# Electric pressure washer for the home

**Who and why**
- Homeowners who wash cars, decks and paving from a garden tap.
- They want one machine that rolls out ready to use and goes back with nothing left lying about.

**What it must do**
- Deliver 5.5 L/min, with at least 9 MPa at the nozzle.
- Reach all round a parked car from one spot: at least 6.5 m of pressure hose, stowed tidily on the machine.
- Offer a jet, a narrow fan, a wide fan and a soap spray.
- Carry two detergents, at least 0.4 L each, changed without pouring.
- Stay quiet and cool when left switched on with the trigger shut. Hose pressure never exceeds 16 MPa.
- Need under 60 N at the trigger.
- Last 300 hours of spraying.

**Size and handling**
- At most 26 kg with accessories; one adult rolls it and lifts it into a car.
- Grip 800 to 1,000 mm above the ground.
- Stowed, gun included: within 500 mm wide, 800 mm deep, 1,100 mm high.
- For the car, gun off: under 550 mm high.

**Fits with**
- 120 V, 60 Hz, NEMA 5-15 outlet; 13 A at most, set by the household circuit.
- Garden hose 3/4-11.5 NH, up to 0.8 MPa and 40 °C.
- Pressure hose and wand couplings M22 x 1.5 with a 14 mm spigot; 1/4 inch quick-connect nozzles.

**Environment and standards**
- Outdoors, splashed; stored free of frost.
- UL 1776, with ground-fault protection.

**Business**
- 60,000 a year.
- Factory cost under $110, for a $249 shelf price.
- We are an appliance maker with moulding, pressing, welding, painting and assembly lines. Regular suppliers cover castings, forgings, extrusions, machining, sintering, rubber, springs, thermoforming, printed parts, motors, electronics and packaging.

---

## What 13 amps will buy

The outlet gives about 1,530 W. I take 69% of it as reaching the water, which is 1,050 W, or 5.4 L/min swept at 11.7 MPa. With about 7% leakage the pump delivers 5.0 L/min.

A size 2.2 tip passes 2.2 gal/min at 27.6 MPa. For 5.0 L/min (1.32 gal/min) it therefore needs 27.6 x (1.32/2.2)² = 9.9 MPa. Hose and fittings add about 1 MPa, so the head works at 10.9 MPa, 7% under the rating.

Delivering 5.5 L/min means sweeping 5.9, and the same power then allows only 10.7 MPa. Less the 7% reserve and 1.2 MPa of losses, 8.8 MPa is left at the nozzle, under the 9 asked for. One target has to give, and I keep the pressure. Question to the buyer: is 5.0 L/min enough? Size 2.5 tips and a steeper plate would give 5.5 at 9.3 MPa, but with 2% in reserve instead of 7%. As the 69% is a guess, the current must be measured before I can promise that.

Other load cases:
- Every pressure part must stand a 14.5 MPa peak; the wall stresses have still to be worked out.
- Lifting takes 23 kg x 9.81 = 226 N.
- Tipping takes 226 x 0.2 / 0.79 = 57 N at the grip, with the centre of mass taken as 200 mm ahead of the axle.

## Layout choices

| Question | Chosen | Alternative | Why it loses |
|---|---|---|---|
| Motor | Induction, 3,450 rpm, 9.6 kg | Brushed motor, lighter | Brushes wear and are loud; 26 kg leaves room for the heavier motor |
| Pump | Three 12 mm plungers | One of 20.8 mm, same stroke | 4.9 kN on the drive at 14.5 MPa against 1.6 kN each, and flow in bursts |
| Hose store | Drum, two layers | Drum, one layer | 6.5 m needs 16 turns, about 205 mm wide; the machine grows from 450 to about 537 mm |
| Trigger shut | Motor stops | Water circulates in a bypass | The motor keeps running and warms the water |
| Detergent | Drawn in after the pump | Drawn in before it | Soap would pass the pump's water seals and valves |
| Pump body | Aluminium | Machined brass | Three times the density and more cutting |

The motor lies lengthwise over the floor, with the pump ahead of it and the garden-hose inlet in a niche at the nose. The reel sits above in a well, with a detergent tank in each flank. Two 200 mm wheels carry the rear and two feet the front.

## Three plungers on a tilted plate

A plate tilted 6° turns with the motor shaft. The plungers stand at 22 mm radius, so their stroke is 2 x 22 x tan 6° = 4.6 mm. Three 12 mm plungers at 3,450 rpm sweep 5.4 L/min. A thrust bearing lies between plate and plungers, and springs return them. Each plunger has a water seal and an oil seal with a drain between them, so a leak runs out and not into the oil.

Four M8 bolts clamp head, block and case to the motor. At 16 N m each pulls about 10 kN, 40 kN together. At 14.5 MPa the pressure inside the 46.5 mm seal groove pushes with 24.6 kN, and the 0.8 MPa supply, out to the 84.5 mm groove, adds 3.1 kN. Up to two plungers press at once, and through their 13 mm inlet valves they push on the head with another 3.6 kN. If friction costs a quarter of the pull, 30 kN faces about 31, so the bolts' real pull must be measured, and their torque raised if it falls short.

## Stopping when the trigger shuts

A check valve traps pressure in the hose. It acts on a 6 mm stop piston, linked to a poppet on a 5 mm seat. The difference in area is 8.6 mm², so a 117 N spring yields at 13.5 MPa. The poppet then dumps the head to the inlet. Only its 4 mm stem now opposes the piston, so it snaps fully open, 2.4 mm, and trips the motor's microswitch. It is shut again by 117/15.7 = 7.5 MPa, once the trigger has let the hose pressure fall.

The two pistons run in bores cut from opposite ends of the head. Their link floats 0.25 mm sideways, so each follows its own bore.

## Hose, handle and gun

Nine turns at 66.5 mm radius and nine at 79 mm hold 2π x 145.5 x 9 = 8.2 m, enough for a 7.6 m hose. Water enters the turning shaft through a standing swivel.

The handle is 22 x 1.5 mm steel tube. Its upper part folds forward 95° about two bolts. A sprung pin 41 mm below the pivot locks it, and a welded end piece hooks behind the lower tube. Tipping the machine back loads that hook with 57 x 466/52 = 510 N.

The carry handle's arch leaves fingers 55 mm above the wound hose and 47 mm above the flanges. An arch 30 mm lower would leave 25 and 17 mm, too tight for lifting 23 kg.

Two cord hooks sit behind the nozzle rack, on its own screws, with 30 mm posts 180 mm apart. A turn of the 9 mm cord takes 483, 539 and 596 mm in the first, second and third layer, so seven turns in each hold 11.3 m; the cord has 10.7 m. It reaches 132 mm from the middle, which leaves 25 mm to the gun. Folded, it lies over 60 mm ahead of the carry handle, and the hooks end 497 mm above the ground.

The gun's ball closes a 4 mm hole, so 13.5 MPa holds it with 170 N. The trigger has 28 mm on the rod's side of its pivot and about 105 mm on the fingers', which gives about 45 N.

A three-way selector feeds tank A, nothing or tank B to the injector. The soap tip's low back pressure is meant to let it draw; with the other tips a ball check stays shut.

## Materials and processes at 60,000 a year

| Pieces | Material | Process, and what it asks |
|---|---|---|
| Lower and upper housing, carry handle | PP | Moulded; 3 mm walls, draft, slides for side openings |
| Reel halves, wheels, rack, holster, hooks, panels | PP | Moulded; ribs for stiffness, open toward the pull. One mould makes both reel halves, and one, with a slide from the rear, both cord hooks |
| Tyres, tank caps | TPE | Moulded; tyre notches run out sideways |
| Tanks | HDPE | Blow moulded; round corners |
| Gun shells, trigger, crank, coupling nut, selector body | PA6-GF30 | Moulded; the gun parts on its middle plane |
| Handle tubes, end piece | Steel S235 | Bent, drilled; end piece blanked and welded; powder coated |
| Axles, grip spindle, latch pin | Steel C10C | Cold headed, zinc plated |
| Pump case, valve block | Aluminium A380 | Die cast, then faced and bored; block sealed with resin |
| Pump head | Aluminium 6061-T6 | Forged, milled, anodised |
| Wobble plate; backing rings | Sintered steel; sintered stainless | Pressed in one direction; the plate's tilted boss is then turned |
| Plungers | Stainless 420 | Turned, hardened, ground |
| Injector, swivel, reel shaft, gun valve, inlet fitting and nipple | Brass C360 | Turned from bar; standard drills |
| Poppet and its seat | Stainless 303 | Turned |
| Switch box | ABS V0 | Moulded; flame retardant |

Motor, thrust bearing, seals, check valves, nozzles, hoses, switches, the ground-fault plug with its cord, and screws are bought in.

## Order of assembly

1. Press the thrust bearing onto the plate, then the plate onto the motor shaft. The shaft's far end stands on an anvil through the fan cowl, so the motor's bearings take no press force.
2. Bolt on the case with its plungers, then the block and head.
3. Fit wheels, cord, pump unit and inlet to the lower housing.
4. Fit tanks, switch, selector and lower tube to the upper housing. Stand it on blocks, connect soap hose and switch leads, and close it with six screws.
5. Lay in the reel; the carry handle closes its bearings.
6. Add the folding handle, nozzles and gun. Test insulation, pressure, flow and stop.

## Check against the brief

| Target | Verdict |
|---|---|
| 5.5 L/min | Missed: about 5.0, and 5.3 with the soap tip |
| 9 MPa at the nozzle | To be tested; 9.9 estimated |
| 13 A | To be tested; reached at 11.7 MPa. The instant before the stop takes 13 x 13.5/11.7 = 15 A, which a 15 A household circuit carries, as it does the motor's higher starting current. Both are over 13 A, so the buyer must confirm that the limit leaves out such instants: a lower stop would cure the first but not the start |
| Hose 6.5 m, stowed | Met: 7.6 m |
| Four sprays | Met for the four nozzles; how much soap is drawn is to be tested |
| Nothing left lying about | Met for hose, gun, wand and nozzles, which have their places. The cord is to be tried by hand: its two hooks hold 11.3 m for its 10.7 m only in even turns, with the plug tucked under the last turn |
| Two detergents, 0.4 L each | Met by estimate, about 0.54 L each |
| Quiet and cool, under 16 MPa | To be tested; the stop is set at 13.5 |
| Trigger under 60 N | To be tested; about 45 |
| 300 hours; UL 1776; splashing; 0.8 MPa, 40 °C supply | To be tested; the plug brings the ground-fault protection, 5 mA |
| 26 kg | Met: 23 kg; one adult's lift into a car, and the carry handle's strength, are to be tested |
| Grip 800 to 1,000 mm | Met: 886 mm to its middle |
| Stowed 500 x 800 x 1,100 mm | Met: 450 x 685 x 985 mm |
| Folded under 550 mm | Met: 508 mm, to the top of the carry handle |
| Hose, wand, nozzle and outlet fittings | Met: standard faces |
| $110, at 60,000 a year | Not costed, and the lines' cycle times aren't worked out; both must be before release. Served by the cast case and block, the moulded shell, one reel mould and the bought standard parts |

Weak spots, all still open:
- Pushing the handle forward loads the single latch pin alone, with about 650 N for 57 N at the grip. A shove over a kerb gives more; pin and tube end must be worked out for it, and a second pin added if they fall short.
- The motor bolts to the floor without rubber mounts, so the shell will carry its hum. If the buyer finds it loud, mounts must be added.
- The guide bushes span case and block, so the two hole patterns must agree closely; some pairs may need sorting, unless a tolerance sum, still to be done, shows otherwise.
- Several mouldings have steep shut-offs or sharp inside corners, which will cost tool upkeep; the toolmaker must say which to ease before steel is cut.
- The pump castings' strength still needs a pressure test. Samples must be taken to bursting; if their margin over 14.5 MPa is short of what UL 1776 asks, the walls must thicken, at some weight.

The model that follows has the plate and tips for 5.0 L/min, not 5.5, and castings that are still untested. I will not release it until the castings have passed, the other open points are closed and the buyer has settled the flow.

design.py (build123d, millimetres) builds the pieces and their assembly, and ends with product, the parts list, where each made piece names the folder of its shop programs. Its other words: bodies: what moves as one, the first standing still; joins: how the copies of a body hold; joints: a tree, each at 0 in the pose drawn; stops: copies that meet at the end of a range; followers: pushed along until they touch; springs: their two ends; cables: drawn only; order: each copy with the way it comes from, and how far; show: about six seconds of the product at work; beside: lies by the product; yearly: how many are made in a year; spec: the ratings, loads, sizes and flows of such a product. Part 1 of 4:

FILE: design.py
"""Electric pressure washer: 120 V, 13 A, 11.7 MPa, 5.0 L/min. y = 0 is the wheel axle; the front is -y."""
from functools import cache
from math import cos, radians, sin, sqrt, tan

from build123d import *


WALL, DRAFT, EDGE = 3, 0.6, 8
LEAD, LEAD_ANGLE = 1, 30  # the chamfer at the mouth of each bore that a seal enters

# Housings: side profiles are (y, z); a facet is given by three of its corners on the right side
DECK_Z, FLOOR_Z, SOLE_Z = 352, 32, 4
NOSE, CORNER, HIP = (81, -440, 72), (146, -315, 97), (146, -150, 130)  # on the seam
WAIST, BROW, PEAK = (141, -311, 216), (79, -402, 238), (68, -288, 327)
TAIL = (141, 48, 250), (112, 69, 250)
HOOD_SIDE = [(-447, 0), (-433, 145), BROW[1:], PEAK[1:], (-165, DECK_Z), (66, DECK_Z), (76, 0)]
CHEEK = ((84, -421, 177), WAIST, BROW)
FLANK = (WAIST, (142.5, -141, 215), (135, -305, 274))
HOOD_FACETS = [(NOSE, CORNER, WAIST), CHEEK, (BROW, (135, -301, 274), PEAK), (CORNER, HIP, WAIST), FLANK, (*TAIL, (110, 66, DECK_Z))]
TUB_SIDE = [(-429, SOLE_Z), (-473, 276), (69.5, 276), (65, 110), (-2, SOLE_Z)]
TUB_FACETS = [(NOSE, CORNER, (141, -315, 30)), (CORNER, HIP, (143, -315, 30)), (CORNER, HIP, (146, 0, 250)), (*TAIL, (110, 66, 110))]
BELLY_SIDE = [(-377, -20), (-294, FLOOR_Z), (150, FLOOR_Z), (150, -20)]
NICHE_HALF, NICHE_Z = 51, 165
NICHE_SIDE = [(-520, -40), (-397, -40), (-399, NICHE_Z), (-520, NICHE_Z)]
CHANNEL_START, CHANNEL_SLOPE, CHANNEL_HALF = (-397, 233), 32, 50
CHANNEL_SIDE = [(-441, 0), (-427, 145), CHANNEL_START, (150, CHANNEL_START[1] + (150 - CHANNEL_START[0]) * tan(radians(CHANNEL_SLOPE))), (150, 0)]
WELL_HALF, WELL_FLOOR = 71, 238
WELL_SIDE = [(-227, 400), (-224, 305), (-167, WELL_FLOOR), (-85, WELL_FLOOR), (36, 294), (39, 400)]
ARCH_R, ARCH_X, FENDER_X, FENDER_R, FENDER_END = 150, 108, 163, 131, 48
TOWERS = [(80, -362, 240), (112, -205, 198), (50, 26, 264)]  # housing screws
FOOT_AT, FOOT_TURN, FOOT_LENGTH = (101, -377), 62, 66
SEAM_RIBS, SEAM_LAP = [(110, -376, FOOT_TURN - 90), (140, -295, 0), (140, -240, 0), (140, -175, 0)], 7  # (x, y, turn): they line the hood's walls up with the tub's
WELL_DRAIN, FLOOR_DRAIN, HOSE_BARB = (56, -155), (84, -155), 12.5  # a hose leads the well's water past the motor
VENTS, VENT_PITCH, VENT_WIDTH, VENT_HEIGHT, VENT_FIRST, VENT_RISE = 5, 20, 7, 78, (-40, -42), 2.5
PANEL_OUTLINE = [(-56, -23), (51, -13), (55, 23), (-48, 15)]
SWITCH_AT, SWITCH_SINK, SWITCH_HOLE, BOX_DEPTH, BOX_SCREW = 81, 8, (22, 30), 58, 23
SWITCH_WINDOW = (SWITCH_HOLE[0] + 1.2, SWITCH_HOLE[1])  # lets the barbs of the switch pass
KNOB_AT, SELECTOR_SCREW, SELECTOR_FLOOR, SELECTOR_TURN, SELECTOR_LUG = 156, 22, -19, 45, 20
DECK_HOLES = [(0, 10.5), (SELECTOR_SCREW, 3.4), (-SELECTOR_SCREW, 3.4)]  # (x, diameter) under the knob
PORTS = [(0, 0), (9.2, 9.2), (-9.2, 9.2)]  # to the pump and from the two tanks
GLAND_X, GLAND_Z, GLAND_END, PLUG_AT, LID_HOLES = -15, 140, 32, (-90, 200, 0), [(0, -2.5), (0, 2.5)]

# Wheels
WHEEL_D, WHEEL_WIDTH, WHEEL_X, RIM_D, SPOKES, TREADS = 200, 46, 112, 186, 5, 60
TYRE_STRETCH, CAP_Z, CAP_LEG = 4, 47, 16.5
AXLE_D, AXLE_Z, HUB_MIDDLE, HUB_TOP, PILLAR_X = 12, WHEEL_D / 2, 15, 34, 84

# Tanks
TANK_X, TANK_FLOOR, TANK_WALL, NECK_Y, NECK_D, NECK_TOP, DRAIN_Y = 105, 222, 1.6, -184, 32, 376, -250
TANK_FRONT, TANK_REAR = ((TANK_X, -280, DECK_Z), (TANK_X, -278, TANK_FLOOR)), ((TANK_X, -158, DECK_Z), (TANK_X, -160, TANK_FLOOR))
TANK_SEAT = [((83, -280, DECK_Z), (83, -160, DECK_Z), (91, -220, TANK_FLOOR)), ((90, -280, TANK_FLOOR), (90, -160, TANK_FLOOR), (140, -220, TANK_FLOOR)),
             (*TANK_FRONT, (84, -277, DECK_Z)), (*TANK_FRONT, (140, -275, DECK_Z)), (*TANK_REAR, (84, -161, DECK_Z)), (*TANK_REAR, (140, -163, DECK_Z))]
TANK_SKIN = [FLANK, ((136, -281, 283), (134, -159, 308), (111, -279, 325)), ((84, -280, 325), (111, -280, 326), (84, -160, 354))]
BARB_D, SUCTION_D, LEVEL_MARKS = 8, 11, (262, 328)
STUD_D = 14  # a stud under the neck snaps into the seat's floor

# Reel, crank and carry handle
REEL_Y, REEL_D, DRUM_D, DRUM_HALF, JOURNAL_D, JOURNAL_END, HUB_HEX = -112, 188, 120, 59, 30, 85, 19
HUB_FLOOR = DRUM_HALF + 1 + WALL
REEL_POSTS, REEL_POST_R = (90, 210, 330), 36
HOSE_D, HOSE_TURNS = 13, 9
HOSE_BEND, ELBOW_R, FERRULE, HOSE_WINDOW = 45, 12, 25, 72  # least radii of the pressure hoses and of their steel ends; degrees of the drum that are open
SWIVEL_Z, SWIVEL_LENGTH, SWIVEL_BORE, SWIVEL_HEX = 86, 27, 14, 32
SWIVEL_END, SWIVEL_RELIEF = SWIVEL_Z + SWIVEL_LENGTH, [(SWIVEL_BORE, 6.5), (16, 8.3), (16, 18.7), (SWIVEL_BORE, 20.5)]  # the seals pass clear of the port
CRANK_R, CRANK_Z, GRIP_Z, GRIP_LENGTH, SPINDLE_D = 90, 135, 164, 76, 10
CARRY_SCREW, CARRY_TOP, CARRY_UNDER = (109, 32), 156, 141

# Folding handle
TUBE_D, TUBE_WALL, TUBE_Y, BEND_R, UPPER_X = 22, 1.5, 43, 42, 120
TUBE_BORE, LOWER_X, LOWER_FOOT, LOWER_TOP = TUBE_D - 2 * TUBE_WALL, UPPER_X - TUBE_D - 1.8, 282, 477
PIVOT_Z, LATCH_Z, UPPER_ENDS, FLAT_LENGTH, PIN_HOLE = 420, 379, (366, 370), 26, 8.2
SOCKET_D, SOCKET_DRAFT, RING_LENGTH = TUBE_D + 0.3, 1.5, 15
RING_TIGHT, RING_SLIT, PEG_D, PEG_HEIGHT = 0.1, 1.5, 6, 1.2  # the ring is tight both inside and outside, and the tube's coat adds 0.12
PEG_HOLE, PEG_Z = PEG_D + 0.2, DECK_Z - RING_LENGTH / 2
# The end piece of the left leg, as (x, y, corner radius), hooks behind the lower tube and stops the handle upright
END_PIECE, END_THICK = [(-14, -14, 13), (12.2, -14, 12), (12.2, 11.1, 11.5), (33, 11.1, 2), (33, 21, 4), (10, 29, 12), (-14, 14, 13)], 4
KINK_Z, KINK_R, KINK, KINK_RUN = 750, 250, 14, 36
FOAM_D, FOAM_BORE, FOAM_LENGTH = 32, 20, 154
RACK_Z, RACK_HALF, RACK_FACE, NOZZLE_PITCH, NOZZLE_UP, HOLSTER_SCREW = 710, 134.5, 3, 40, 18, 20
HOOK_Z, CLIP, LATCH_PULL, FOLD = 580, 30, 8, 95

# Pump, along its own z from the motor's face
MOTOR_Y, MOTOR_Z, MOTOR_D, MOTOR_LENGTH, MOTOR_SHAFT_D, MOTOR_FEET, PAD_Z = -175, 106, 128, 180, 20, (100, 90), 41
WOBBLE, WOBBLE_D, BALANCE, RACE_Z, RACE_BOSS, THRUST = 6, 58, 2, 28, 3.5, (35, 52, 12)
PLUNGER_D, PLUNGER_R, PLUNGER_LENGTH, PLUNGER_ANGLES, DOME_R = 12, 22, 73, (90, 210, 330), 20
BAR, PEAK_BAR = 117, 145
STROKE = 2 * PLUNGER_R * tan(radians(WOBBLE))  # 4.6: 5.4 L/min swept at 3,450 rpm, which takes 13 A at 11.7 MPa
CASE_ROOF, CASE_TOP, BLOCK_TOP, HEAD_TOP, OUTLET_TOP, STOCK, CAST_STOCK = 63, 84, 118, 146, 157, 1, 0.5
CASE_SCREW_R, TIE_R, HEAD_D, POST_D, VALVE_D, VALVE_LENGTH, VALVE_RADII = 50, 53, 92, 26, 13, 10, (13, 31)
CROWN = (76, 83.2)  # inside and outside of the ring on which case and block meet
VALVE_POCKET = VALVE_LENGTH - 0.04  # the head nips each valve
BUSH_HALF, WEEP_GAP = 3, 2.5  # what passes a water seal runs out between the guide bush and the oil seal, through the backing ring's drain
OIL_SEAL_D, OIL_SEAL_LENGTH = 16, 3
BACKING_D, BACKING_BORE, BACKING_NOSE, BACKING_DRAIN, BACKING_LUG = 19.9, 12.8, (OIL_SEAL_D - 0.2, 0.8), (3, 1), (2.2, 12)  # nose: diameter, length; drain: width, depth; lug: width, reach
# The unloader lies across the head; its sizes run to the right from the pump's axis. Hose pressure, trapped by the outlet's check valve,
# acts on the stop piston. Shut, the 5 mm seat opposes it: at 13.5 MPa, as set by the spring's cap, it lifts. The head's pressure falls, only
# the 4 mm stem opposes it, and it snaps open and stops the motor. It shuts again at about 8 MPa. The switch is set last, by its own thread
SIDE_Z, SEAT_END, SPILL, SEAT_BORE, SEAT, FEED, GUIDE, JOINT = 134, -50, -31, -27.5, -20, -14, -11.5, 4
SPRING_FLOOR, SPRING_FOOT, CAP_AT, ARM, CAP_HEX, CAP_END = 26, 30, 52, 66, 68, 84
STOP_D, SEAT_D, STEM_D, SEAT_NOSE, SEAT_THREAD, UNLOADER_LIFT, SCREW_SLOT = 6, 5, 4, 10, SEAT_END + 12.5, 2.5, (1, 1.2)
# The stem passes loosely through the stop piston's lip and is screwed to a nut that floats in a window behind it, so each piston follows its own bore
LINK_AT, LINK_LENGTH, LINK_D, LINK_FLATS, LINK_NECK, LINK_THREAD, LINK_FLOAT, LINK_LASH = JOINT + 3, 5, 5.3, 3.8, 3.2, (2.5, 0.45), 0.25, 0.1
LINK_END, LINK_WINDOW = LINK_AT + LINK_LENGTH, (LINK_FLATS + 2 * LINK_FLOAT, LINK_LENGTH + LINK_LASH)
INLET_Z = MOTOR_Z - VALVE_RADII[1]

# Gun: its x runs from the muzzle to the butt, its y toward the grip. A lobe is (outline, half width, corner, edge)
GUN_AT, GUN_LEAN, GUN_WALL, SHOULDER = (-177, 0, 486), 11, 2.5, 270
GUN_BODY = ([(240, -25), (345, -28), (445, -21), (445, 14), (400, 34), (335, 46), (240, 36)], 20, 18, 16)
GUN_LOBES = [([(85, -13), (300, -18), (300, 29), (85, 13)], 14, 12, 10), ([(378, 6), (421, -15), (516, 82), (478, 114)], 17, 15, 13),
             ([(516, 70), (531, 90), (402, 174), (391, 156)], 19, 9, 7), ([(308, 28), (322, 22), (408, 158), (396, 165)], 11, 6, 4.5)]
GUN_SCREWS = [(45, 12.5), (275.5, -16), (424, 1), (508, 90), (408, 157)]
GUN_SEAMS = [(404, 0, 0, 56), (441, 33, 46, 44), (490, 82, 46, 48)]  # grooves across the head and the grip: (x, y, turn, length)
VALVE_AT, TRIGGER_PIVOT, LOCK_AT, TRIGGER_SWING, LOCK_PUSH = 297, (325, -8), (357.5, 4.7), 6, 5
VALVE_TOP, VALVE_SEAT, VALVE_END, BALL_D, ROD_TOP, ROD_LASH, LOCK_BOSS = -12, 9, 58, 6, -16, 0.8, 12
LOCK_BORE, LOCK_STOP, LOCK_LEAD_ANGLE = 8.2, LOCK_BOSS - LEAD, 20  # the right shell's boss is longer by the lead-in for the lock's ring
VALVE_HEX, VALVE_RIBS = 24, (8, 17, 26)  # two ribs of the shells hold the valve's hexagon, and the third stands in its groove
BALL_AT = VALVE_SEAT + sqrt((BALL_D / 2) ** 2 - 2 ** 2)
LANCE, SPIGOT_END = (58, VALVE_AT - 4), 70
WAND = (-330, -20)

# Half sections of round pieces, as (diameter, z)
AXLE = [(0, -69.5), (11, -69.5), (AXLE_D, -69), (AXLE_D, 0), (22, 0), (22, 2.5), (19, 4), (0, 4)]
SPINDLE = [(0, -17), (9, -17), (SPINDLE_D, -16.5), (SPINDLE_D, GRIP_LENGTH + 1), (22, GRIP_LENGTH + 1), (22, GRIP_LENGTH + 3), (17, GRIP_LENGTH + 6), (8, GRIP_LENGTH + 7.5), (0, GRIP_LENGTH + 7.5)]
LATCH_PIN = [(0, -21), (6.5, -21), (8, -19.5), (8, 4), (5, 4.5), (5, 35), (0, 35)]
LATCH_SEAT = [(12, -10), (14, -9), (14, 0), (22, 0), (22, 5), (15, 5), (15, 26.5), (14, 27)]
REEL_SHAFT = [(12, 37), (14, 38), (14, HUB_FLOOR), (22, HUB_FLOOR), (22, SWIVEL_Z - 0.3), (13.95, SWIVEL_Z - 0.3), (13.95, SWIVEL_END + 3), (13, SWIVEL_END + 4)]
INLET_FITTING = [(32, -7), (32, 0), (22, 0), (22, 9), (20, 10), (HOSE_BARB, 10), (HOSE_BARB, 27), (11, 30)]
INLET_NIPPLE = [(13, 0), (14.04, 1), (14.04, 10), (17, 10), (17, 14.5), (23, 14.5), (23, 17)]
INJECTOR = [(12, -14), (14, -13), (14, 0), (28, 0), (28, 18), (14, 18), (14, 30), (12, 31)]
STOP_PISTON = [(5, JOINT), (STOP_D - 0.06, JOINT + 1), (STOP_D - 0.06, SPRING_FLOOR + 1), (13, SPRING_FLOOR + 1), (13, SPRING_FOOT), (7.5, SPRING_FOOT), (7.5, CAP_AT - UNLOADER_LIFT), (5, CAP_AT - UNLOADER_LIFT), (5, CAP_HEX)]
UNLOADER = [(SEAT_D - 2, SEAT - 4), (SEAT_D - 2, SEAT - 1), (SEAT_D + 2, SEAT + 1), (SEAT_D + 2, SEAT + 4), (STEM_D - 0.04, SEAT + 4), (STEM_D - 0.04, JOINT - 1),
            (LINK_NECK, JOINT - 0.4), (LINK_NECK, LINK_AT), (LINK_THREAD[0], LINK_AT), (LINK_THREAD[0], LINK_END - 0.5), (1.9, LINK_END - 0.2)]
UNLOADER_SEAT = [(20, SEAT_END - 6), (20, SEAT_END), (14, SEAT_END), (14, SEAT_END + 10), (12, SEAT_END + 11), (SEAT_NOSE - 0.05, SEAT_END + 11), (SEAT_NOSE - 0.05, SEAT - 0.8), (SEAT_NOSE - 1, SEAT)]
UNION_CONE, UNION_DEPTH = [(10.1, 0), (8, 4.94)], 7  # 24 degree cone of an M14 x 1.5 union, ISO 8434-1 size 8L, as (diameter, depth)
SPRING_CAP = [(14, CAP_AT), (16, CAP_AT + 1), (16, CAP_HEX), (22, CAP_HEX), (22, CAP_END)]
GUN_VALVE = [(28, VALVE_TOP), (28, VALVE_RIBS[-1] - 1.2), (VALVE_HEX, VALVE_RIBS[-1] - 1.2), (VALVE_HEX, 36), (22, 36), (22, VALVE_END - 1), (20, VALVE_END)]  # M22 x 1.5 hose inlet
PUSH_ROD = [(3, ROD_TOP), (3.9, ROD_TOP + 0.5), (3.9, -5.5), (2, -4.5), (2, BALL_AT - BALL_D / 2 - ROD_LASH)]
SPIGOT = [(12.9, -11), (13.95, -10), (13.95, 1), (20, 1), (20, 4), (16, 4), (16, SPIGOT_END - 0.5), (15, SPIGOT_END)]  # 14 mm spigot of an M22 x 1.5 coupling
WAND_FITTING = [(28, -32), (28, -18), (22, -18), (22, 0), (20, 1)]  # M22 x 1.5
NOZZLE = [(10, -18), (11.8, -17), (11.8, -11), (9.4, -9.8), (9.4, -7.2), (11.8, -6), (11.8, 1), (14, 1), (14, 12.5), (13, 13)]  # 1/4 inch quick-connect plug
LOCK_PIN = [(7, -21), (8, -20.5), (8, LOCK_PUSH - LOCK_STOP), (9.5, LOCK_PUSH - LOCK_STOP), (9.5, 6.5), (14, 6.5), (16, 7.5), (16, LOCK_BOSS), (8, LOCK_BOSS), (8, 24.5), (7, 25)]
# Grooves: (bottom diameter, from z, width)
AXLE_GROOVE = (10, -66.5, 1.25)
PLUNGER_GROOVE = (9, 5, 1.15)
SHAFT_GROOVES = [(10.8, SWIVEL_Z + 2.2, 2.6), (10, SWIVEL_Z + SWIVEL_LENGTH / 2 - 3, 6), (10.8, SWIVEL_END - 4.8, 2.6), (12, SWIVEL_END + 0.3, 1.35), (11.6, HUB_FLOOR - 3, 3)]
STOP_GROOVE, UNLOADER_GROOVES, SEAT_GROOVES = (4.5, 16, 1.4), [(2.5, GUIDE + 1.7, 1.4), (1.9, LINK_AT, 1.2)], [(7.6, SEAT - 4.2, 2), (11.6, SEAT_END, 3)]
HOSE_GROOVES, UNION_GROOVE, LATCH_GROOVE, VALVE_GROOVE = [(11.5, 16, 2), (11.5, 20, 2)], (6.6, -3.5, 2), (12, -2.2, 2.2), (20, VALVE_RIBS[-1] - 1.2, 2.4)
ROD_GROOVE, SPIGOT_GROOVE, LOCK_GROOVE = (2.5, -10.2, 1.4), (10.8, -7.3, 2.6), (5.7, -14.2, 2)
# Springs: wire, outside, active coils, free length, fitted length
SPRINGS = {"latch": (0.8, 6.9, 10, 26, 20), "valve": (0.6, 6, 7, 21, 30 - BALL_AT - 1.8), "piston": (2, 12, 6, 26.3, CAP_AT - SPRING_FOOT)}

ADD, CUT, KEEP = Mode.ADD, Mode.SUBTRACT, Mode.INTERSECT
ALONG_X, ALONG_Y = Rot(0, 90, 0), Rot(-90, 0, 0)
SIDES = (1, -1)


def polar(r, angle):
    return r * cos(radians(angle)), r * sin(radians(angle))


def plunger_tip(angle):
    return RACE_Z + PLUNGER_R * tan(radians(WOBBLE)) * sin(radians(angle)) + DOME_R * (1 / cos(radians(WOBBLE)) - 1)


def spring_foot(angle):
    return plunger_tip(angle) + PLUNGER_GROOVE[1] + 1.1 + 2.5


SPRINGS |= {name: (2, 20, 4, 37, CASE_ROOF - spring_foot(angle)) for name, angle in (("top plunger", 90), ("low plunger", 210))}


def facet_plane(corners, inside):
    a, b, c = map(Vector, corners)
    normal = (b - a).cross(c - a).normalized()
    return Plane(a, z_dir=normal if normal.dot(a - inside) > 0 else -normal)


def on_wall(low, high, x, z):
    """A frame on the wall that rises from low to high, with its z to the rear."""
    lean = (high[0] - low[0]) / (high[1] - low[1])
    return Location(Plane((x, low[0] + lean * (z - low[1]), z), x_dir=(1, 0, 0), z_dir=(0, 1, -lean)))


# Frames that pieces share
_cheek = facet_plane(CHEEK, Vector(0, 0, 100))
PANEL = Plane(_cheek.from_local_coords((*tuple(_cheek.to_local_coords(Vector(109, -357, 226)))[:2], 0)), x_dir=Vector(WAIST) - Vector(CHEEK[0]), z_dir=_cheek.z_dir)
LOUVRE = Plane((112, -379, 140), x_dir=(CORNER[0] - NOSE[0], CORNER[1] - NOSE[1], 0), z_dir=(CORNER[1] - NOSE[1], NOSE[0] - CORNER[0], 0))
CHANNEL = Pos(0, *CHANNEL_START) * Rot(CHANNEL_SLOPE, 0, 0)
SWITCH, SELECTOR = CHANNEL * Pos(0, SWITCH_AT, -SWITCH_SINK), CHANNEL * Pos(0, KNOB_AT, 0)
REEL = Pos(0, REEL_Y, DECK_Z)

REEL_RIGHT, REEL_LEFT = REEL * Rot(90, 90, 0), REEL * Rot(90, -90, 0)
PUMP = Pos(0, MOTOR_Y, MOTOR_Z) * Rot(90, 0, 0)
SIDE_PORT = Pos(0, 0, SIDE_Z) * ALONG_X
UNLOAD = PUMP * SIDE_PORT
UNIONS = PUMP * Pos(0, 0, OUTLET_TOP + INJECTOR[-1][1]), REEL_RIGHT * Pos(0, 0, -REEL_SHAFT[0][1])
RACE = Pos(0, 0, RACE_Z) * Rot(WOBBLE, 0, 0) * Pos(0, 0, -THRUST[2])
INLET, GLAND = on_wall(*NICHE_SIDE[1:3], 0, INLET_Z - 0.2), on_wall(TUB_SIDE[3], TUB_SIDE[2], GLAND_X, GLAND_Z)
RACK = Pos(0, TUBE_Y, RACK_Z) * Rot(90, 0, 0)
LATCH = Pos(UPPER_X + TUBE_WALL, TUBE_Y, LATCH_Z) * ALONG_X
GUN = Location(Plane(GUN_AT, x_dir=(0, sin(radians(GUN_LEAN)), cos(radians(GUN_LEAN))), z_dir=(-1, 0, 0)))

VALVE = Pos(VALVE_AT, 0, 0) * ALONG_Y * Rot(0, 0, 90)


# Features: each acts on the part that is being built, at the current locations
def turn(outline, mode=ADD):
    """Revolves a half section of (diameter, z) points about z."""
    with BuildPart() as p:
        with BuildSketch(Plane.XZ):
            Polygon(*[(d / 2, z) for d, z in outline], align=None)
        revolve(axis=Axis.Z)
    add(p.part, mode=mode)


def bar(outline, mode=ADD):
    """A solid round piece from its outside line."""
    turn([(0, outline[0][1]), *[point for point in outline if point[0]], (0, outline[-1][1])], mode)


def post(d, z0, z1, taper=0.0, mode=ADD):
    """A cylinder of diameter d at z0, which narrows toward z1 by its taper."""
    bar([(d, z0), (d - 2 * abs(z1 - z0) * tan(radians(taper)), z1)], mode)


def bore(d, z0, z1, taper=0.0):
    post(d, z0, z1, taper, CUT)


def bores(holes):
    """Bores sets of (places, diameter, from z, to z)."""
    for places, d, z0, z1 in holes:
        with Locations(*places):
            bore(d, z0, z1)


def drilled(d, z0, z1):
    """A hole from z0 that has its full size to z1 and ends in the drill's point."""
    turn([(0, z0), (d, z0), (d, z1), (0, z1 + (0.3 if z1 > z0 else -0.3) * d)], CUT)


def lead_in(d, z, inward, angle=LEAD_ANGLE):
    """The chamfer at a bore's mouth; inward is 1 or -1 along z."""
    bore(d + 2 * LEAD * tan(radians(angle)), z, z + inward * LEAD, angle)


def union_seat(z, inward):
    drilled(UNION_CONE[-1][0], z, z + UNION_DEPTH * inward)
    bar([(d, z + inward * depth) for d, depth in UNION_CONE], CUT)


def groove(d, z, width):
    turn([(d, z), (d + 14, z), (d + 14, z + width), (d, z + width)], CUT)


def pad(outline, z0, z1, corner=0, taper=DRAFT, inset=0, edge=0, mode=ADD):
    """Extrudes a polygon with round corners from z0 to z1, with draft and a round far edge."""
    with BuildPart() as p:
        with BuildSketch() as s:
            Polygon(*outline, align=None)
            if inset:
                offset(amount=-inset, kind=Kind.INTERSECTION)
            if corner:
                fillet(s.vertices(), corner)
        extrude(amount=abs(z1 - z0), taper=taper)
        if edge:
            fillet(p.faces().sort_by(Axis.Z)[-1].edges(), edge)
    add(Pos(0, 0, z0) * (p.part if z1 > z0 else p.part.mirror(Plane.XY)), mode=mode)


def oblong(width, height, x=0, y=0):
    return [(x - width / 2, y - height / 2), (x + width / 2, y - height / 2), (x + width / 2, y + height / 2), (x - width / 2, y + height / 2)]


def hexagon(across_flats):
    return [polar(across_flats / sqrt(3), 60 * k) for k in range(6)]


def flats(across_flats, z0, z1):
    """Leaves the section of hexagon bar."""
    pad(hexagon(across_flats), z0, z1, taper=0, mode=KEEP)


def d_shaft(d, flat, z0, z1, taper=0.0, mode=ADD):
    """A shaft with a flat on -y, at that distance from its axis."""
    with BuildPart() as p:
        with BuildSketch(Plane.XY.offset(z0)):
            Circle(d / 2)
            with Locations((0, -flat - d / 2)):
                Rectangle(d, d, mode=CUT)
        extrude(amount=z1 - z0, taper=taper)
    add(p.part, mode=mode)


def both(part, mode=ADD):
    add([part, part.mirror(Plane.YZ)], mode=mode)


def faceted(facets, radius, inset=0, side=()):
    """A convex body with round edges, inset from its facets. With a side profile the facets stand left and right."""
    facets = list(facets)
    corners = [Vector(0, *c) for c in side] or [Vector(c) for f in facets for c in f]
    if side:
        facets += [[(-x, y, z) for x, y, z in f] for f in facets] + [((-9, *a), (9, *a), (0, *b)) for a, b in zip(side, [*side[1:], side[0]])]
    body = Solid.make_box(2000, 2000, 2000, Plane((-1000, -1000, -1000)))
    for f in facets:
        body = body.split(facet_plane(f, sum(corners, Vector()) / len(corners)).offset(-radius), Keep.BOTTOM)
    return body.offset_3d([], radius - inset, kind=Kind.ARC)


def upright(x0, z0, x1, z1):
    """The facet that runs along y from (x0, z0) to (x1, z1)."""
    return (x0, -9, z0), (x0, 9, z0), (x1, 0, z1)


def piped(path, d, inside):
    with BuildPart() as p:
        with BuildSketch(Plane(path @ 0, z_dir=path % 0)):
            Circle(d / 2)
            if inside:
                Circle(inside / 2, mode=CUT)
        sweep(path=path)
    return p.part


def route(points, radius):
    with BuildLine() as line:
        FilletPolyline(*points, radius=radius)
    return line.wire()


def at(frame, x=0, y=0, z=0):
    return tuple((frame * Pos(x, y, z)).position)


def way(frame, x=0, y=0, z=1):
    return tuple(Vector(at(frame, x, y, z)) - frame.position)


# Housings
def arch(radius, x0, x1):
    """The room over a wheel, which is open downward and to the rear."""
    front, low = polar(radius, 180 - DRAFT), 150
    with BuildPart() as p:
        with BuildSketch(Plane.YZ.offset(x0)):
            with BuildLine():
                CenterArc((0, 0), radius, 90, 90 - DRAFT)
                Polyline(front, (front[0] - (low + front[1]) * tan(radians(DRAFT)), -low), (200, -low), (200, radius), (0, radius))
            make_face()
        extrude(amount=x1 - x0, dir=(1, 0, 0))
    return Pos(0, 0, AXLE_Z) * p.part


def seam_z(y):
    return NOSE[2] + (HIP[2] - NOSE[2]) / (HIP[1] - NOSE[1]) * (y - NOSE[1])


@cache
def below_seam():
    with BuildPart() as p:
        with BuildSketch(Plane.YZ):
            Polygon((-600, -50), (0, -50), *[(y, seam_z(y)) for y in (0, -600)], align=None)
        extrude(amount=300, both=True)
        add(arch(ARCH_R, -300, 300))
    return p.part


def niche(inset):
    return faceted([upright(NICHE_HALF + 2, -40, NICHE_HALF - 0.5, NICHE_Z)], 16, -inset, NICHE_SIDE)


@cache
def hood(inset):
    """The upper housing's outer form, with the channel between its two rails."""
    with BuildPart() as channel:
        for x, out in ((-220, 40), (-CHANNEL_HALF - 20, 40), (-CHANNEL_HALF, 0), (CHANNEL_HALF, 0), (CHANNEL_HALF + 20, 40), (220, 40)):
            with BuildSketch(Plane.YZ.offset(x + (0.6 if x > 0 else -0.6) * inset)) as s:
                Polygon(*CHANNEL_SIDE, align=None)
                if out != inset:
                    offset(amount=out - inset, kind=Kind.INTERSECTION)
        loft(ruled=True)
    return faceted(HOOD_FACETS, EDGE, inset, HOOD_SIDE) & channel.part


def upper_form(inset):
    with BuildPart() as p:
        add(hood(inset))
        add(faceted([upright(WELL_HALF, DECK_Z, WELL_HALF - 1.5, WELL_FLOOR)], 6, -inset, WELL_SIDE), mode=CUT)
        both(faceted([*TANK_SEAT, upright(200, 200, 200, 400), ((90, -280, 420), (90, -160, 420), (140, -220, 420))], EDGE, -inset - 0.4), CUT)
        with Locations(SWITCH):
            add(faceted([upright(15, 0, 25, SWITCH_SINK)], 5, -inset, [(-20, 0), (20, 0), (36, 25), (-56, 25)]), mode=CUT)
        with Locations(REEL * ALONG_X):
            bore(JOURNAL_D + 0.5 + 2 * inset, -JOURNAL_END, 150)
    return p.part


def vent_cutter(reach=20):
    # The vents run along x, the way their slide draws
    with BuildPart() as p:
        with BuildSketch(LOUVRE):
            for k in range(VENTS):
                with Locations((VENT_FIRST[0] + k * VENT_PITCH, VENT_FIRST[1] + k * VENT_RISE)):
                    RectangleRounded(VENT_WIDTH, VENT_HEIGHT + k * VENT_RISE, 2.5, align=(Align.CENTER, Align.MIN))
        extrude(amount=reach, dir=(1, 0, 0))
    return Pos(-12, 0, 0) * p.part


@cache
def make_upper_housing():
    with BuildPart() as p:
        add(upper_form(0))
        add(upper_form(WALL), mode=CUT)
        add([below_seam(), niche(0)], mode=CUT)
        with BuildPart(mode=Mode.PRIVATE) as bosses:
            for x, y, z in TOWERS:
                with Locations((x, y), (-x, y)):
                    post(9, z, z + 45, -DRAFT)
            with Locations(REEL), GridLocations(2 * CARRY_SCREW[0], 2 * CARRY_SCREW[1], 2, 2):
                post(10, -18, 0, -DRAFT)
            with Locations((LOWER_X, TUBE_Y), (-LOWER_X, TUBE_Y)), PolarLocations(34, 4, 45):  # webs from the tube's sockets to the walls
                pad(oblong(44, 2.8), DECK_Z, LOWER_FOOT + 10, taper=0.5)
            add(upper_form(WALL / 2), mode=KEEP)
        add(bosses.part)
        for x, y, z in TOWERS:
            with Locations((x, y), (-x, y)):
                bore(4, z, z + 21, DRAFT)
        with Locations(REEL), GridLocations(2 * CARRY_SCREW[0], 2 * CARRY_SCREW[1], 2, 2):
            bore(4, 1, -19, DRAFT)
        with Locations((LOWER_X, TUBE_Y), (-LOWER_X, TUBE_Y)):  # sockets of the lower tube
            post(SOCKET_D + 2 * WALL, LOWER_FOOT - 4, DECK_Z - 1, -SOCKET_DRAFT)
            bore(SOCKET_D, LOWER_FOOT, DECK_Z + 1, -SOCKET_DRAFT)
            bore(9, LOWER_FOOT - 5, LOWER_FOOT)
        pad(oblong(36, 42, -JOURNAL_END - 16, REEL_Y), DECK_Z + 1, DECK_Z - 22, corner=3, mode=CUT)  # the swivel's room
        with Locations((TANK_X, DRAIN_Y), (-TANK_X, DRAIN_Y)):
            bore(12, TANK_FLOOR - 5, TANK_FLOOR)
        with Locations((TANK_X, NECK_Y), (-TANK_X, NECK_Y)):
            bore(STUD_D + 0.3, TANK_FLOOR - 5, TANK_FLOOR)
        with Locations(WELL_DRAIN):
            post(HOSE_BARB + 0.6, WELL_FLOOR - 1, WELL_FLOOR - 21, DRAFT)
            bore(8, WELL_FLOOR + 1, WELL_FLOOR - 21, -DRAFT)
        both(vent_cutter(), CUT)
        with BuildPart(mode=Mode.PRIVATE) as window:
            with Locations(PANEL):
                pad(PANEL_OUTLINE, -8, 4, corner=6, taper=0, inset=4)
                pad(PANEL_OUTLINE, 0.2 - WALL, 1, corner=6, taper=-36, inset=4)
        both(window.part, CUT)
        with Locations(SWITCH):
            pad(oblong(*SWITCH_WINDOW), -5, 1, taper=0, mode=CUT)
        with Locations(SELECTOR):
            bores([([(x, 0)], d, -5, 1) for x, d in DECK_HOLES])
            with PolarLocations(33, 3, 45, 135):  # ticks for tank B, off and tank A
                pad(oblong(5, 1.6), 0.1, -0.6, taper=35, mode=CUT)
    return p.part


def lower_form(inset):
    with BuildPart() as p:
        add(faceted(TUB_FACETS, EDGE, inset, TUB_SIDE))
        add(faceted([upright(300, 0, 300, 99)], EDGE, -inset, BELLY_SIDE), mode=CUT)
        add(faceted([upright(NICHE_HALF + 5, -20, NICHE_HALF + 3, FLOOR_Z - 1)], 4, -inset, oblong(150, 51, -335, 5.5)), mode=CUT)
        add(niche(inset), mode=CUT)
        both(arch(ARCH_R - WALL + inset, 90, 200).split(facet_plane(upright(ARCH_X - inset, 250, ARCH_X - inset - 2.3, 30), Vector(0, 0, 100))), CUT)
    return p.part


def fender(section):
    """A section of (x, radius) points, swept down in front of the wheel and back over it."""
    with BuildPart() as p:
        with BuildSketch(Plane.XZ) as s:
            Polygon(*section, align=None)
        revolve(axis=Axis.X, revolution_arc=90 - DRAFT)
        extrude(s.sketch, FENDER_END, dir=(0, 1, 0))
        extrude(s.sketch.rotate(Axis.X, 90 - DRAFT), AXLE_Z - FLOOR_Z - 6, dir=(0, -sin(radians(DRAFT)), -cos(radians(DRAFT))))
    return Pos(0, 0, AXLE_Z) * p.part


FENDER = [(138, ARCH_R), (HIP[0], ARCH_R), (FENDER_X, FENDER_R), (FENDER_X, FENDER_R - 5), (HIP[0] - 1.5, ARCH_R - WALL), (138, ARCH_R - WALL)]
MOTOR_BOLTS = [(x * MOTOR_FEET[0] / 2, MOTOR_Y + MOTOR_LENGTH / 2 + y * MOTOR_FEET[1] / 2) for x in SIDES for y in SIDES]


def hollows(inset, mode):
    """The screw towers and motor pads, which are cored from below."""
    for x, y, z in TOWERS:
        with Locations((x, y), (-x, y)):
            post(16 + 2 * inset, z - WALL + inset, 0, -1.2, mode)
    with Locations(*MOTOR_BOLTS):
        post(26 + 2 * inset, PAD_Z - WALL + inset, 20, -10, mode)


@cache
def make_lower_housing():
    with BuildPart() as p:
        add(lower_form(0))
        add([lower_form(WALL)], mode=CUT)
        add(below_seam(), mode=KEEP)
        add((niche(WALL) - niche(0)) & hood(WALL + 0.3) - Pos(0, 0, -1) * below_seam())
        with BuildPart(mode=Mode.PRIVATE) as inside:
            hollows(WALL, ADD)
            for y in (-275, -175, -130, -85, -40):
                pad(oblong(290 if y < -150 else 212, 2.4, 0, y), FLOOR_Z + 1, PAD_Z - 1)
            for x in (PILLAR_X + 1.5, -PILLAR_X - 1.5):  # inner walls that carry the axles
                pad(oblong(4, 44, x, -3), FLOOR_Z, AXLE_Z + 16, taper=0.5)
            for s in SIDES:  # pads that widen the axles' outer bearings
                pad(oblong(4.4, 36, s * (ARCH_X - 4.8), -3), FLOOR_Z, AXLE_Z + 10, taper=0.5)
            with Locations((0, NICHE_SIDE[1][0] + 5)), GridLocations(33.2, 0, 2, 1):  # ribs that keep the inlet's lock nut from turning
                pad(oblong(3, 9), FLOOR_Z, INLET_Z + 10, taper=0.5)
            for x, y in ((s * (PILLAR_X + 12), y) for s in SIDES for y in (-21, 15)):
                pad(oblong(22, 3.4, x, y), FLOOR_Z, AXLE_Z + 10, taper=0.5)
            add(lower_form(WALL / 2), mode=KEEP)
        add(inside.part)
        with BuildPart(mode=Mode.PRIVATE) as ribs:
            for x, y, turned in SEAM_RIBS:
                with Locations(Pos(x, y) * Rot(0, 0, turned)):
                    pad(oblong(20, 3.8), 0, seam_z(y) + SEAM_LAP, taper=0.5)
            add(lower_form(WALL / 2), mode=KEEP)
        both((ribs.part & Pos(0, 0, -0.3) * below_seam()) + (ribs.part & hood(WALL + 0.3)))
        both(fender(FENDER))
        with BuildPart(mode=Mode.PRIVATE) as foot:
            with Locations(Pos(*FOOT_AT) * Rot(0, 0, FOOT_TURN)):
                pad(oblong(FOOT_LENGTH, 4.5), SOLE_Z + 1, 0, corner=2, taper=3)
        both(foot.part)
        hollows(0, CUT)
        for x, y, z in TOWERS:
            with Locations((x, y), (-x, y)):
                bore(5.3, z - 4, z + 1)
                turn([(9.4, z), (16, z), (15.6, z + 4), (12, z + 4)])  # a cup that centres the hood's boss
        with Locations(*MOTOR_BOLTS):
            bore(9, FLOOR_Z, PAD_Z + 1)
        with Locations(*[(0, y) for y in (-10, -62, -107, -152, -225)]), GridLocations(13, 0, 5, 1):  # cooling air inlets
            pad(oblong(6, 34), FLOOR_Z - 1, FLOOR_Z + 5, corner=2, mode=CUT)
        with Locations((76, -405), (-76, -405)):  # drains of the feet
            bore(6, SOLE_Z - 1, SOLE_Z + WALL + 1)
        with Locations(FLOOR_DRAIN):
            bore(22, FLOOR_Z - 1, FLOOR_Z + WALL + 1, -DRAFT)
        with Locations(Pos(0, 0, AXLE_Z) * ALONG_X):
            bore(AXLE_D + 0.1, -120, 120)
        with Locations(INLET):
            bore(22.4, -3, 6)
        with Locations(GLAND):
            bore(16.3, -8, 4)
    return p.part


BARBS = [Plane((Vector(a) + Vector(b)) / 2, x_dir=Vector(b) - Vector(a), z_dir=(0, 0, 1)) for a, b in (PANEL_OUTLINE[:2], PANEL_OUTLINE[2:])]


def side_panel():
    with BuildPart() as p:
        pad(PANEL_OUTLINE, 0, 2.5, corner=10, taper=15)
        pad(PANEL_OUTLINE, 0.5, -7, corner=5.8, inset=4.2)
        pad(PANEL_OUTLINE, -8, 0, corner=4, inset=6, mode=CUT)
        pad(PANEL_OUTLINE, 3, 1.8, corner=5, inset=5, taper=20, mode=CUT)
        with Locations(*[b.location * ALONG_X for b in BARBS]):
            pad([(3.1, 5), (3.1, 3.5), (6.8, 4.4), (6.8, 5)], -10, 10, taper=0)
    return p.part


def make_right_panel():
    return side_panel()


def make_left_panel():
    return side_panel().mirror(Plane.YZ)


def tank_form(inset):
    with BuildPart() as p:
        add(faceted(TANK_SEAT + TANK_SKIN, 10, inset))
        with Locations((TANK_X, NECK_Y)):
            bar([(d - 2 * inset, z) for d, z in ((NECK_D, 310), (NECK_D, NECK_TOP - 7.5), (NECK_D + 2, NECK_TOP - 6.5), (NECK_D + 2, NECK_TOP - 4), (NECK_D, NECK_TOP - 1), (NECK_D, NECK_TOP + inset))])
        fillet(p.edges(Select.NEW), 2 + inset)
        with Locations((TANK_X, DRAIN_Y)):
            bar([(BARB_D + d - 2 * inset, TANK_FLOOR + z) for d, z in ((0.4, inset - 22), (1.4, -19), (0.4, -17), (0.4, 5))])
        fillet(p.edges(Select.NEW), 0.4 + inset)
        with Locations((TANK_X, NECK_Y)):
            bar([(STUD_D + d - 2 * inset, TANK_FLOOR + z) for d, z in ((-1, inset - 12), (1.6, -6), (1.6, -3.6 - inset), (0, -3.6), (0, 5))])
        fillet(p.edges(Select.NEW), 0.4 + inset)
        if not inset:
            with BuildPart():
                with Locations(*[(TANK_X + 30, NECK_Y + 12, z) for z in LEVEL_MARKS]):
                    Box(40, 10, 3)
                add(faceted(TANK_SEAT + TANK_SKIN, 10, -0.3), mode=KEEP)
    return p.part


@cache
def make_right_tank():
    with BuildPart() as p:
        add(tank_form(0))
        add(tank_form(TANK_WALL), mode=CUT)
        with Locations((TANK_X, DRAIN_Y)):
            bore(4, TANK_FLOOR - 23, TANK_FLOOR)
    return p.part


def make_left_tank():
    return make_right_tank().mirror(Plane.YZ)


def make_tank_cap():
    with BuildPart() as p:
        turn([(0, 0), (0, 2.5), (37, 2.5), (39.5, 0), (39, -14), (NECK_D + 2.6, -14), (NECK_D + 0.9, -8), (NECK_D + 0.9, -7.2), (NECK_D + 2.2, -6.5), (NECK_D + 2.05, 0)])
        with PolarLocations(19.6, 12, 15):
            post(4, 0, -14, 1)
        pad(oblong(14, 14, 0, -21), 0, 2.5, corner=3, taper=2)
        bore(1.5, -1, 3)  # vent
    return p.part


def carry_form(inset):
    with BuildPart() as p:
        add(faceted([upright(122, 0, 120, 40)], 5, inset, [(-53, -20), (53, -20), (24, 40), (-24, 40)]))
        add(faceted([upright(102, 0, 99, 50), upright(99, 50, 92, 112), upright(92, CARRY_TOP - 14, 70, CARRY_TOP)], 5, inset, [(-38, -19), (38, -19), (18, CARRY_TOP), (-18, CARRY_TOP)]))
    return p.part


def carry_opening():
    """The room for the reel and its journals."""
    with BuildPart() as p:
        add(faceted([upright(WELL_HALF + 1.3, 0, WELL_HALF, CARRY_UNDER)], 12, 0, oblong(200, CARRY_UNDER + 40, 0, CARRY_UNDER / 2 - 20)))
        with Locations(ALONG_X):
            post(JOURNAL_D + 0.5, -JOURNAL_END, 150)
    return p.part

def make_carry_handle():
    with BuildPart() as p:
        add(carry_form(0))
        add(carry_form(WALL), mode=CUT)
        with BuildPart(mode=Mode.PRIVATE) as ribs:
            with GridLocations(2 * (WELL_HALF + 3), 0, 2, 1):
                pad(oblong(5, 90), CARRY_TOP, 0, taper=0.5)
            with GridLocations(27, 0, 5, 1):
                pad(oblong(2.2, 60), CARRY_TOP, CARRY_UNDER)
            pad(oblong(2 * WELL_HALF + 6, 2.8), CARRY_TOP, CARRY_UNDER)
            with GridLocations(2 * CARRY_SCREW[0], 2 * CARRY_SCREW[1], 2, 2):
                post(15, 0, 40, -DRAFT)
            add(carry_form(WALL / 2), mode=KEEP)
        add(ribs.part)
        add(carry_opening(), mode=CUT)
        split(bisect_by=Plane.XY)
        with GridLocations(2 * CARRY_SCREW[0], 2 * CARRY_SCREW[1], 2, 2):
            bore(10, WALL, 60, -DRAFT)
            bore(5.3, -1, WALL)
        pad(oblong(92, 20), CARRY_TOP + 1, CARRY_TOP - 0.7, corner=4, taper=10, mode=CUT)
    return p.part


# Wheels: z runs outward from the inner face
def dish(z):
    """The wheel's face, z under its surface."""
    return [(0, HUB_TOP - z), (44, HUB_TOP - z), (110, 41 - z), (165, 42 - z), (169, WHEEL_WIDTH - z), (RIM_D - 0.5 - 2 * z, WHEEL_WIDTH - z)]


# The rim's outside; its ridge bites into the tyre and keeps it on
RIM = [(RIM_D + d, WHEEL_WIDTH / 2 + z) for d, z in ((-0.5, WHEEL_WIDTH / 2), (0, 3), (2.4, 1), (2.5, 0), (2.4, -1), (0, -3), (-0.5, -WHEEL_WIDTH / 2))]


@cache
def make_wheel():
    with BuildPart() as p:
        turn([*dish(0)[:-1], *RIM, (RIM_D - 5.6, 0), *dish(WALL)[::-1]])
        post(AXLE_D + 8, HUB_TOP - 1, -5, DRAFT)
        with BuildPart(mode=Mode.PRIVATE) as ribs:
            with PolarLocations(48.5, SPOKES):
                pad(oblong(84, 2.4), WHEEL_WIDTH, 10, taper=0.5)
            bar([*dish(WALL / 2), (RIM_D - WALL, 0)], KEEP)
        add(ribs.part)
        with PolarLocations(0, SPOKES, 180 / SPOKES):
            pad([(22, 0), (74, -27), (78, 0), (74, 27)], WHEEL_WIDTH, 28, corner=7, taper=2, mode=CUT)
        turn([(23.2, HUB_TOP - 1), (28.3, HUB_TOP - 1), (28, CAP_Z), (23.5, CAP_Z)])
        with PolarLocations(CAP_LEG - 0.4, 2, 90):  # slots for the hub cap's legs
            pad(oblong(2.9, 6.4), HUB_TOP - WALL, HUB_TOP + 1, taper=0, mode=CUT)
        for end in (-6, HUB_TOP):
            bore(AXLE_D + 0.2, HUB_MIDDLE, end, -0.5)
    return p.part

@cache
def make_tyre():
    with BuildPart() as p:
        turn([(RIM_D - TYRE_STRETCH, 0), (WHEEL_D - 8, 0), (WHEEL_D - 2, 4), (WHEEL_D, WHEEL_WIDTH / 2), (WHEEL_D - 2, WHEEL_WIDTH - 4), (WHEEL_D - 8, WHEEL_WIDTH), (RIM_D - TYRE_STRETCH - 1, WHEEL_WIDTH)])
        for start, z0, z1 in ((0, -1, WHEEL_WIDTH / 2 - 2), (180 / TREADS, WHEEL_WIDTH + 1, WHEEL_WIDTH / 2 + 2)):
            with PolarLocations(WHEEL_D / 2, TREADS, start):
                pad(oblong(6, 4.5), z0, z1, taper=1, mode=CUT)
    return p.part


def make_hub_cap():
    with BuildPart() as p:
        with BuildSketch(Plane.XY.offset(CAP_Z)):
            Circle(20.5)
            with PolarLocations(17, 6):
                Circle(7)
        extrude(amount=2.5)
        catch = HUB_TOP - WALL - 0.1
        with PolarLocations(CAP_LEG, 2, 90):  # legs that snap under the wheel's web
            pad(oblong(2.2, 6), CAP_Z, catch - 4)
            with Locations(Rot(90, 0, 0)):
                pad([(0.2, catch), (1.8, catch), (1.8, catch - 0.8), (0.2, catch - 4)], -2.7, 2.7, taper=0)
    return p.part


def make_axle():
    with BuildPart() as p:
        bar(AXLE)
        groove(*AXLE_GROOVE)
    return p.part


# Reel: z runs outward from the middle of the drum
@cache
def make_reel_half():
    with BuildPart() as p:
        turn([(0, DRUM_HALF), (REEL_D - 4, DRUM_HALF), (REEL_D, DRUM_HALF + 2), (REEL_D - 0.3, DRUM_HALF + 8), (REEL_D - 5, DRUM_HALF + 8), (REEL_D - 5.3, DRUM_HALF + WALL), (0, DRUM_HALF + WALL)])
        with PolarLocations(0, 6):
            pad([(36, 0), (82, -31), (87, 0), (82, 31)], DRUM_HALF + WALL + 1, DRUM_HALF - 1, corner=7, taper=2, mode=CUT)
        turn([(DRUM_D - 5.6, 0), (DRUM_D - 1.1, 0), (DRUM_D, DRUM_HALF), (DRUM_D - 0.1, DRUM_HALF + WALL), (DRUM_D - 6.6, DRUM_HALF + WALL), (DRUM_D - 6.7, DRUM_HALF)])
        pad([polar(r, 90 + s * HOSE_WINDOW / 2) for r, s in ((50, -1), (80, -1), (80, 1), (50, 1))], -1, 8, corner=1, mode=CUT)  # the hose's way in
        post(JOURNAL_D, DRUM_HALF + 1, JOURNAL_END, 0.5)
        post(JOURNAL_D + 10, DRUM_HALF + 1, WELL_HALF - 1.5, 2)
        turn([(JOURNAL_D, WELL_HALF), (JOURNAL_D + 0.3, DRUM_HALF + WALL), (JOURNAL_D + 4.5, DRUM_HALF + WALL), (JOURNAL_D + 5, WELL_HALF)], CUT)
        pad(hexagon(HUB_HEX + 0.2), HUB_FLOOR, JOURNAL_END + 1, taper=-0.5, mode=CUT)
        bore(14.4, DRUM_HALF - 1, HUB_FLOOR)
        with Locations(*[polar(REEL_POST_R, a) for a in REEL_POSTS]):
            post(18.5, 0, DRUM_HALF + 1, -DRAFT)
            bore(13.5, WALL, DRUM_HALF + WALL + 1, -DRAFT)
            bore(5.4, -1, WALL)
    return p.part


def make_reel_shaft():
    with BuildPart() as p:
        bar(REEL_SHAFT)
        flats(HUB_HEX, 0, 200)
        for g in SHAFT_GROOVES:
            groove(*g)
        drilled(6, REEL_SHAFT[0][1], SWIVEL_Z + SWIVEL_LENGTH / 2 + 2)
        union_seat(REEL_SHAFT[0][1], 1)
        with Locations(Pos(0, 0, SWIVEL_Z + SWIVEL_LENGTH / 2) * ALONG_Y):
            bore(3.5, -10, 10)
    return p.part


def make_swivel():
    with BuildPart() as p:
        pad(hexagon(SWIVEL_HEX), 0, SWIVEL_LENGTH, taper=0)
        bore(SWIVEL_BORE, 0, SWIVEL_LENGTH)
        bar(SWIVEL_RELIEF, CUT)
        lead_in(SWIVEL_BORE, 0, 1)
        lead_in(SWIVEL_BORE, SWIVEL_LENGTH, -1)
        with Locations(Pos(0, 0, SWIVEL_LENGTH / 2) * ALONG_Y):
            drilled(9, SWIVEL_HEX, 2)
            bore(10, SWIVEL_HEX / 2 - 10.5, SWIVEL_HEX)
    return p.part


def crank_form(inset):
    """The arm, which steps outward toward the grip; the grip lies on -y."""
    with BuildPart() as p:
        pad(oblong(33, CRANK_R + 33, 0, -CRANK_R / 2), CRANK_Z - inset, GRIP_Z + 5, corner=16 - inset, taper=1, inset=inset)
        with Locations(Rot(90, 90, 0)):
            pad([(20, 100), (20, CRANK_Z + 17 - inset), (-20, CRANK_Z + 17 - inset), (-45, CRANK_Z + 21 - inset), (-70, GRIP_Z - inset), (-120, GRIP_Z - inset), (-120, 100)], -30, 30, taper=0, mode=KEEP)
    return p.part


CRANK_UNDER = [(30, 30), (30, CRANK_Z), (-20, CRANK_Z), (-70, GRIP_Z - 18), (-130, GRIP_Z - 18), (-130, 30)]
CRANK_BORE = [(0, HUB_FLOOR + WALL), (12, HUB_FLOOR + WALL), (12.4, JOURNAL_END + 4), (22, JOURNAL_END + 4), (23.2, CRANK_Z + 20), (0, CRANK_Z + 20)]


def make_crank():
    with BuildPart() as p:
        add(crank_form(0))
        add(crank_form(WALL), mode=CUT)
        with Locations(Rot(90, 90, 0)):
            pad(CRANK_UNDER, -30, 30, taper=0, mode=CUT)
        post(JOURNAL_D, CRANK_Z + 15, JOURNAL_END + 0.5, 0.5)
        pad(hexagon(HUB_HEX - 0.1), HUB_FLOOR, JOURNAL_END + 1, taper=-0.5)
        post(14.2, HUB_FLOOR, DRUM_HALF + 0.2, 1)
        turn(CRANK_BORE, CUT)
        bore(6.4, DRUM_HALF, HUB_FLOOR + WALL, -DRAFT)
        with Locations((0, -CRANK_R)):
            post(SPINDLE_D + 7, GRIP_Z - 18, GRIP_Z - 1, -DRAFT)
            bore(SPINDLE_D + 0.45, GRIP_Z - 18, GRIP_Z, DRAFT)
        with Locations(Pos(0, -CRANK_R, GRIP_Z - 10) * ALONG_X):
            bore(4.1, -20, 20)
    return p.part


def make_crank_grip():
    with BuildPart() as p:
        post(19.5, GRIP_LENGTH, 0, 0.5)
        with PolarLocations(9.6, 12):
            post(4.4, GRIP_LENGTH, 0, 0.5)
        bore(SPINDLE_D + 0.4, 0, GRIP_LENGTH, -0.5)
    return p.part


def make_spindle():
    with BuildPart() as p:
        bar(SPINDLE)
        with Locations(Pos(0, 0, -10) * ALONG_X):
            bore(4, -6, 6)
    return p.part


# Handle
def make_lower_tube():
    with BuildPart() as p:
        add(piped(route([(LOWER_X, 0, LOWER_FOOT), (LOWER_X, 0, LOWER_TOP), (-LOWER_X, 0, LOWER_TOP), (-LOWER_X, 0, LOWER_FOOT)], BEND_R), TUBE_D, TUBE_BORE))
        with Locations(Pos(0, 0, PIVOT_Z) * ALONG_X):
            bore(PIN_HOLE, -120, 120)
        with Locations(Pos(0, 0, LATCH_Z) * ALONG_X):
            bore(PIN_HOLE, LOWER_X, 120)
        with Locations(Pos(0, 0, PEG_Z) * ALONG_X):  # for the rings' pegs
            bore(PEG_HOLE, -120, 120)
    return p.part


LEAN = Pos(0, 0, KINK_Z + KINK_R * tan(radians(KINK / 2))) * Rot(-KINK, 0, 0)
TOP_RUN = KINK_R * tan(radians(KINK / 2)) + KINK_RUN + BEND_R
# Cross holes: x, z, diameter, direction, both walls
TUBE_HOLES = [(s * UPPER_X, z, d, along, through) for s in SIDES for z, d, along, through in ((PIVOT_Z, PIN_HOLE, (-s, 0, 0), True), (RACK_Z, 6.5, (0, 1, 0), True), (HOOK_Z, 3.3, (1, 0, 0), False))]
TUBE_HOLES += [(-UPPER_X, RACK_Z + s * HOLSTER_SCREW, 3.3, (1, 0, 0), False) for s in SIDES] + [(UPPER_X, LATCH_Z, 14.2, (-1, 0, 0), True)]
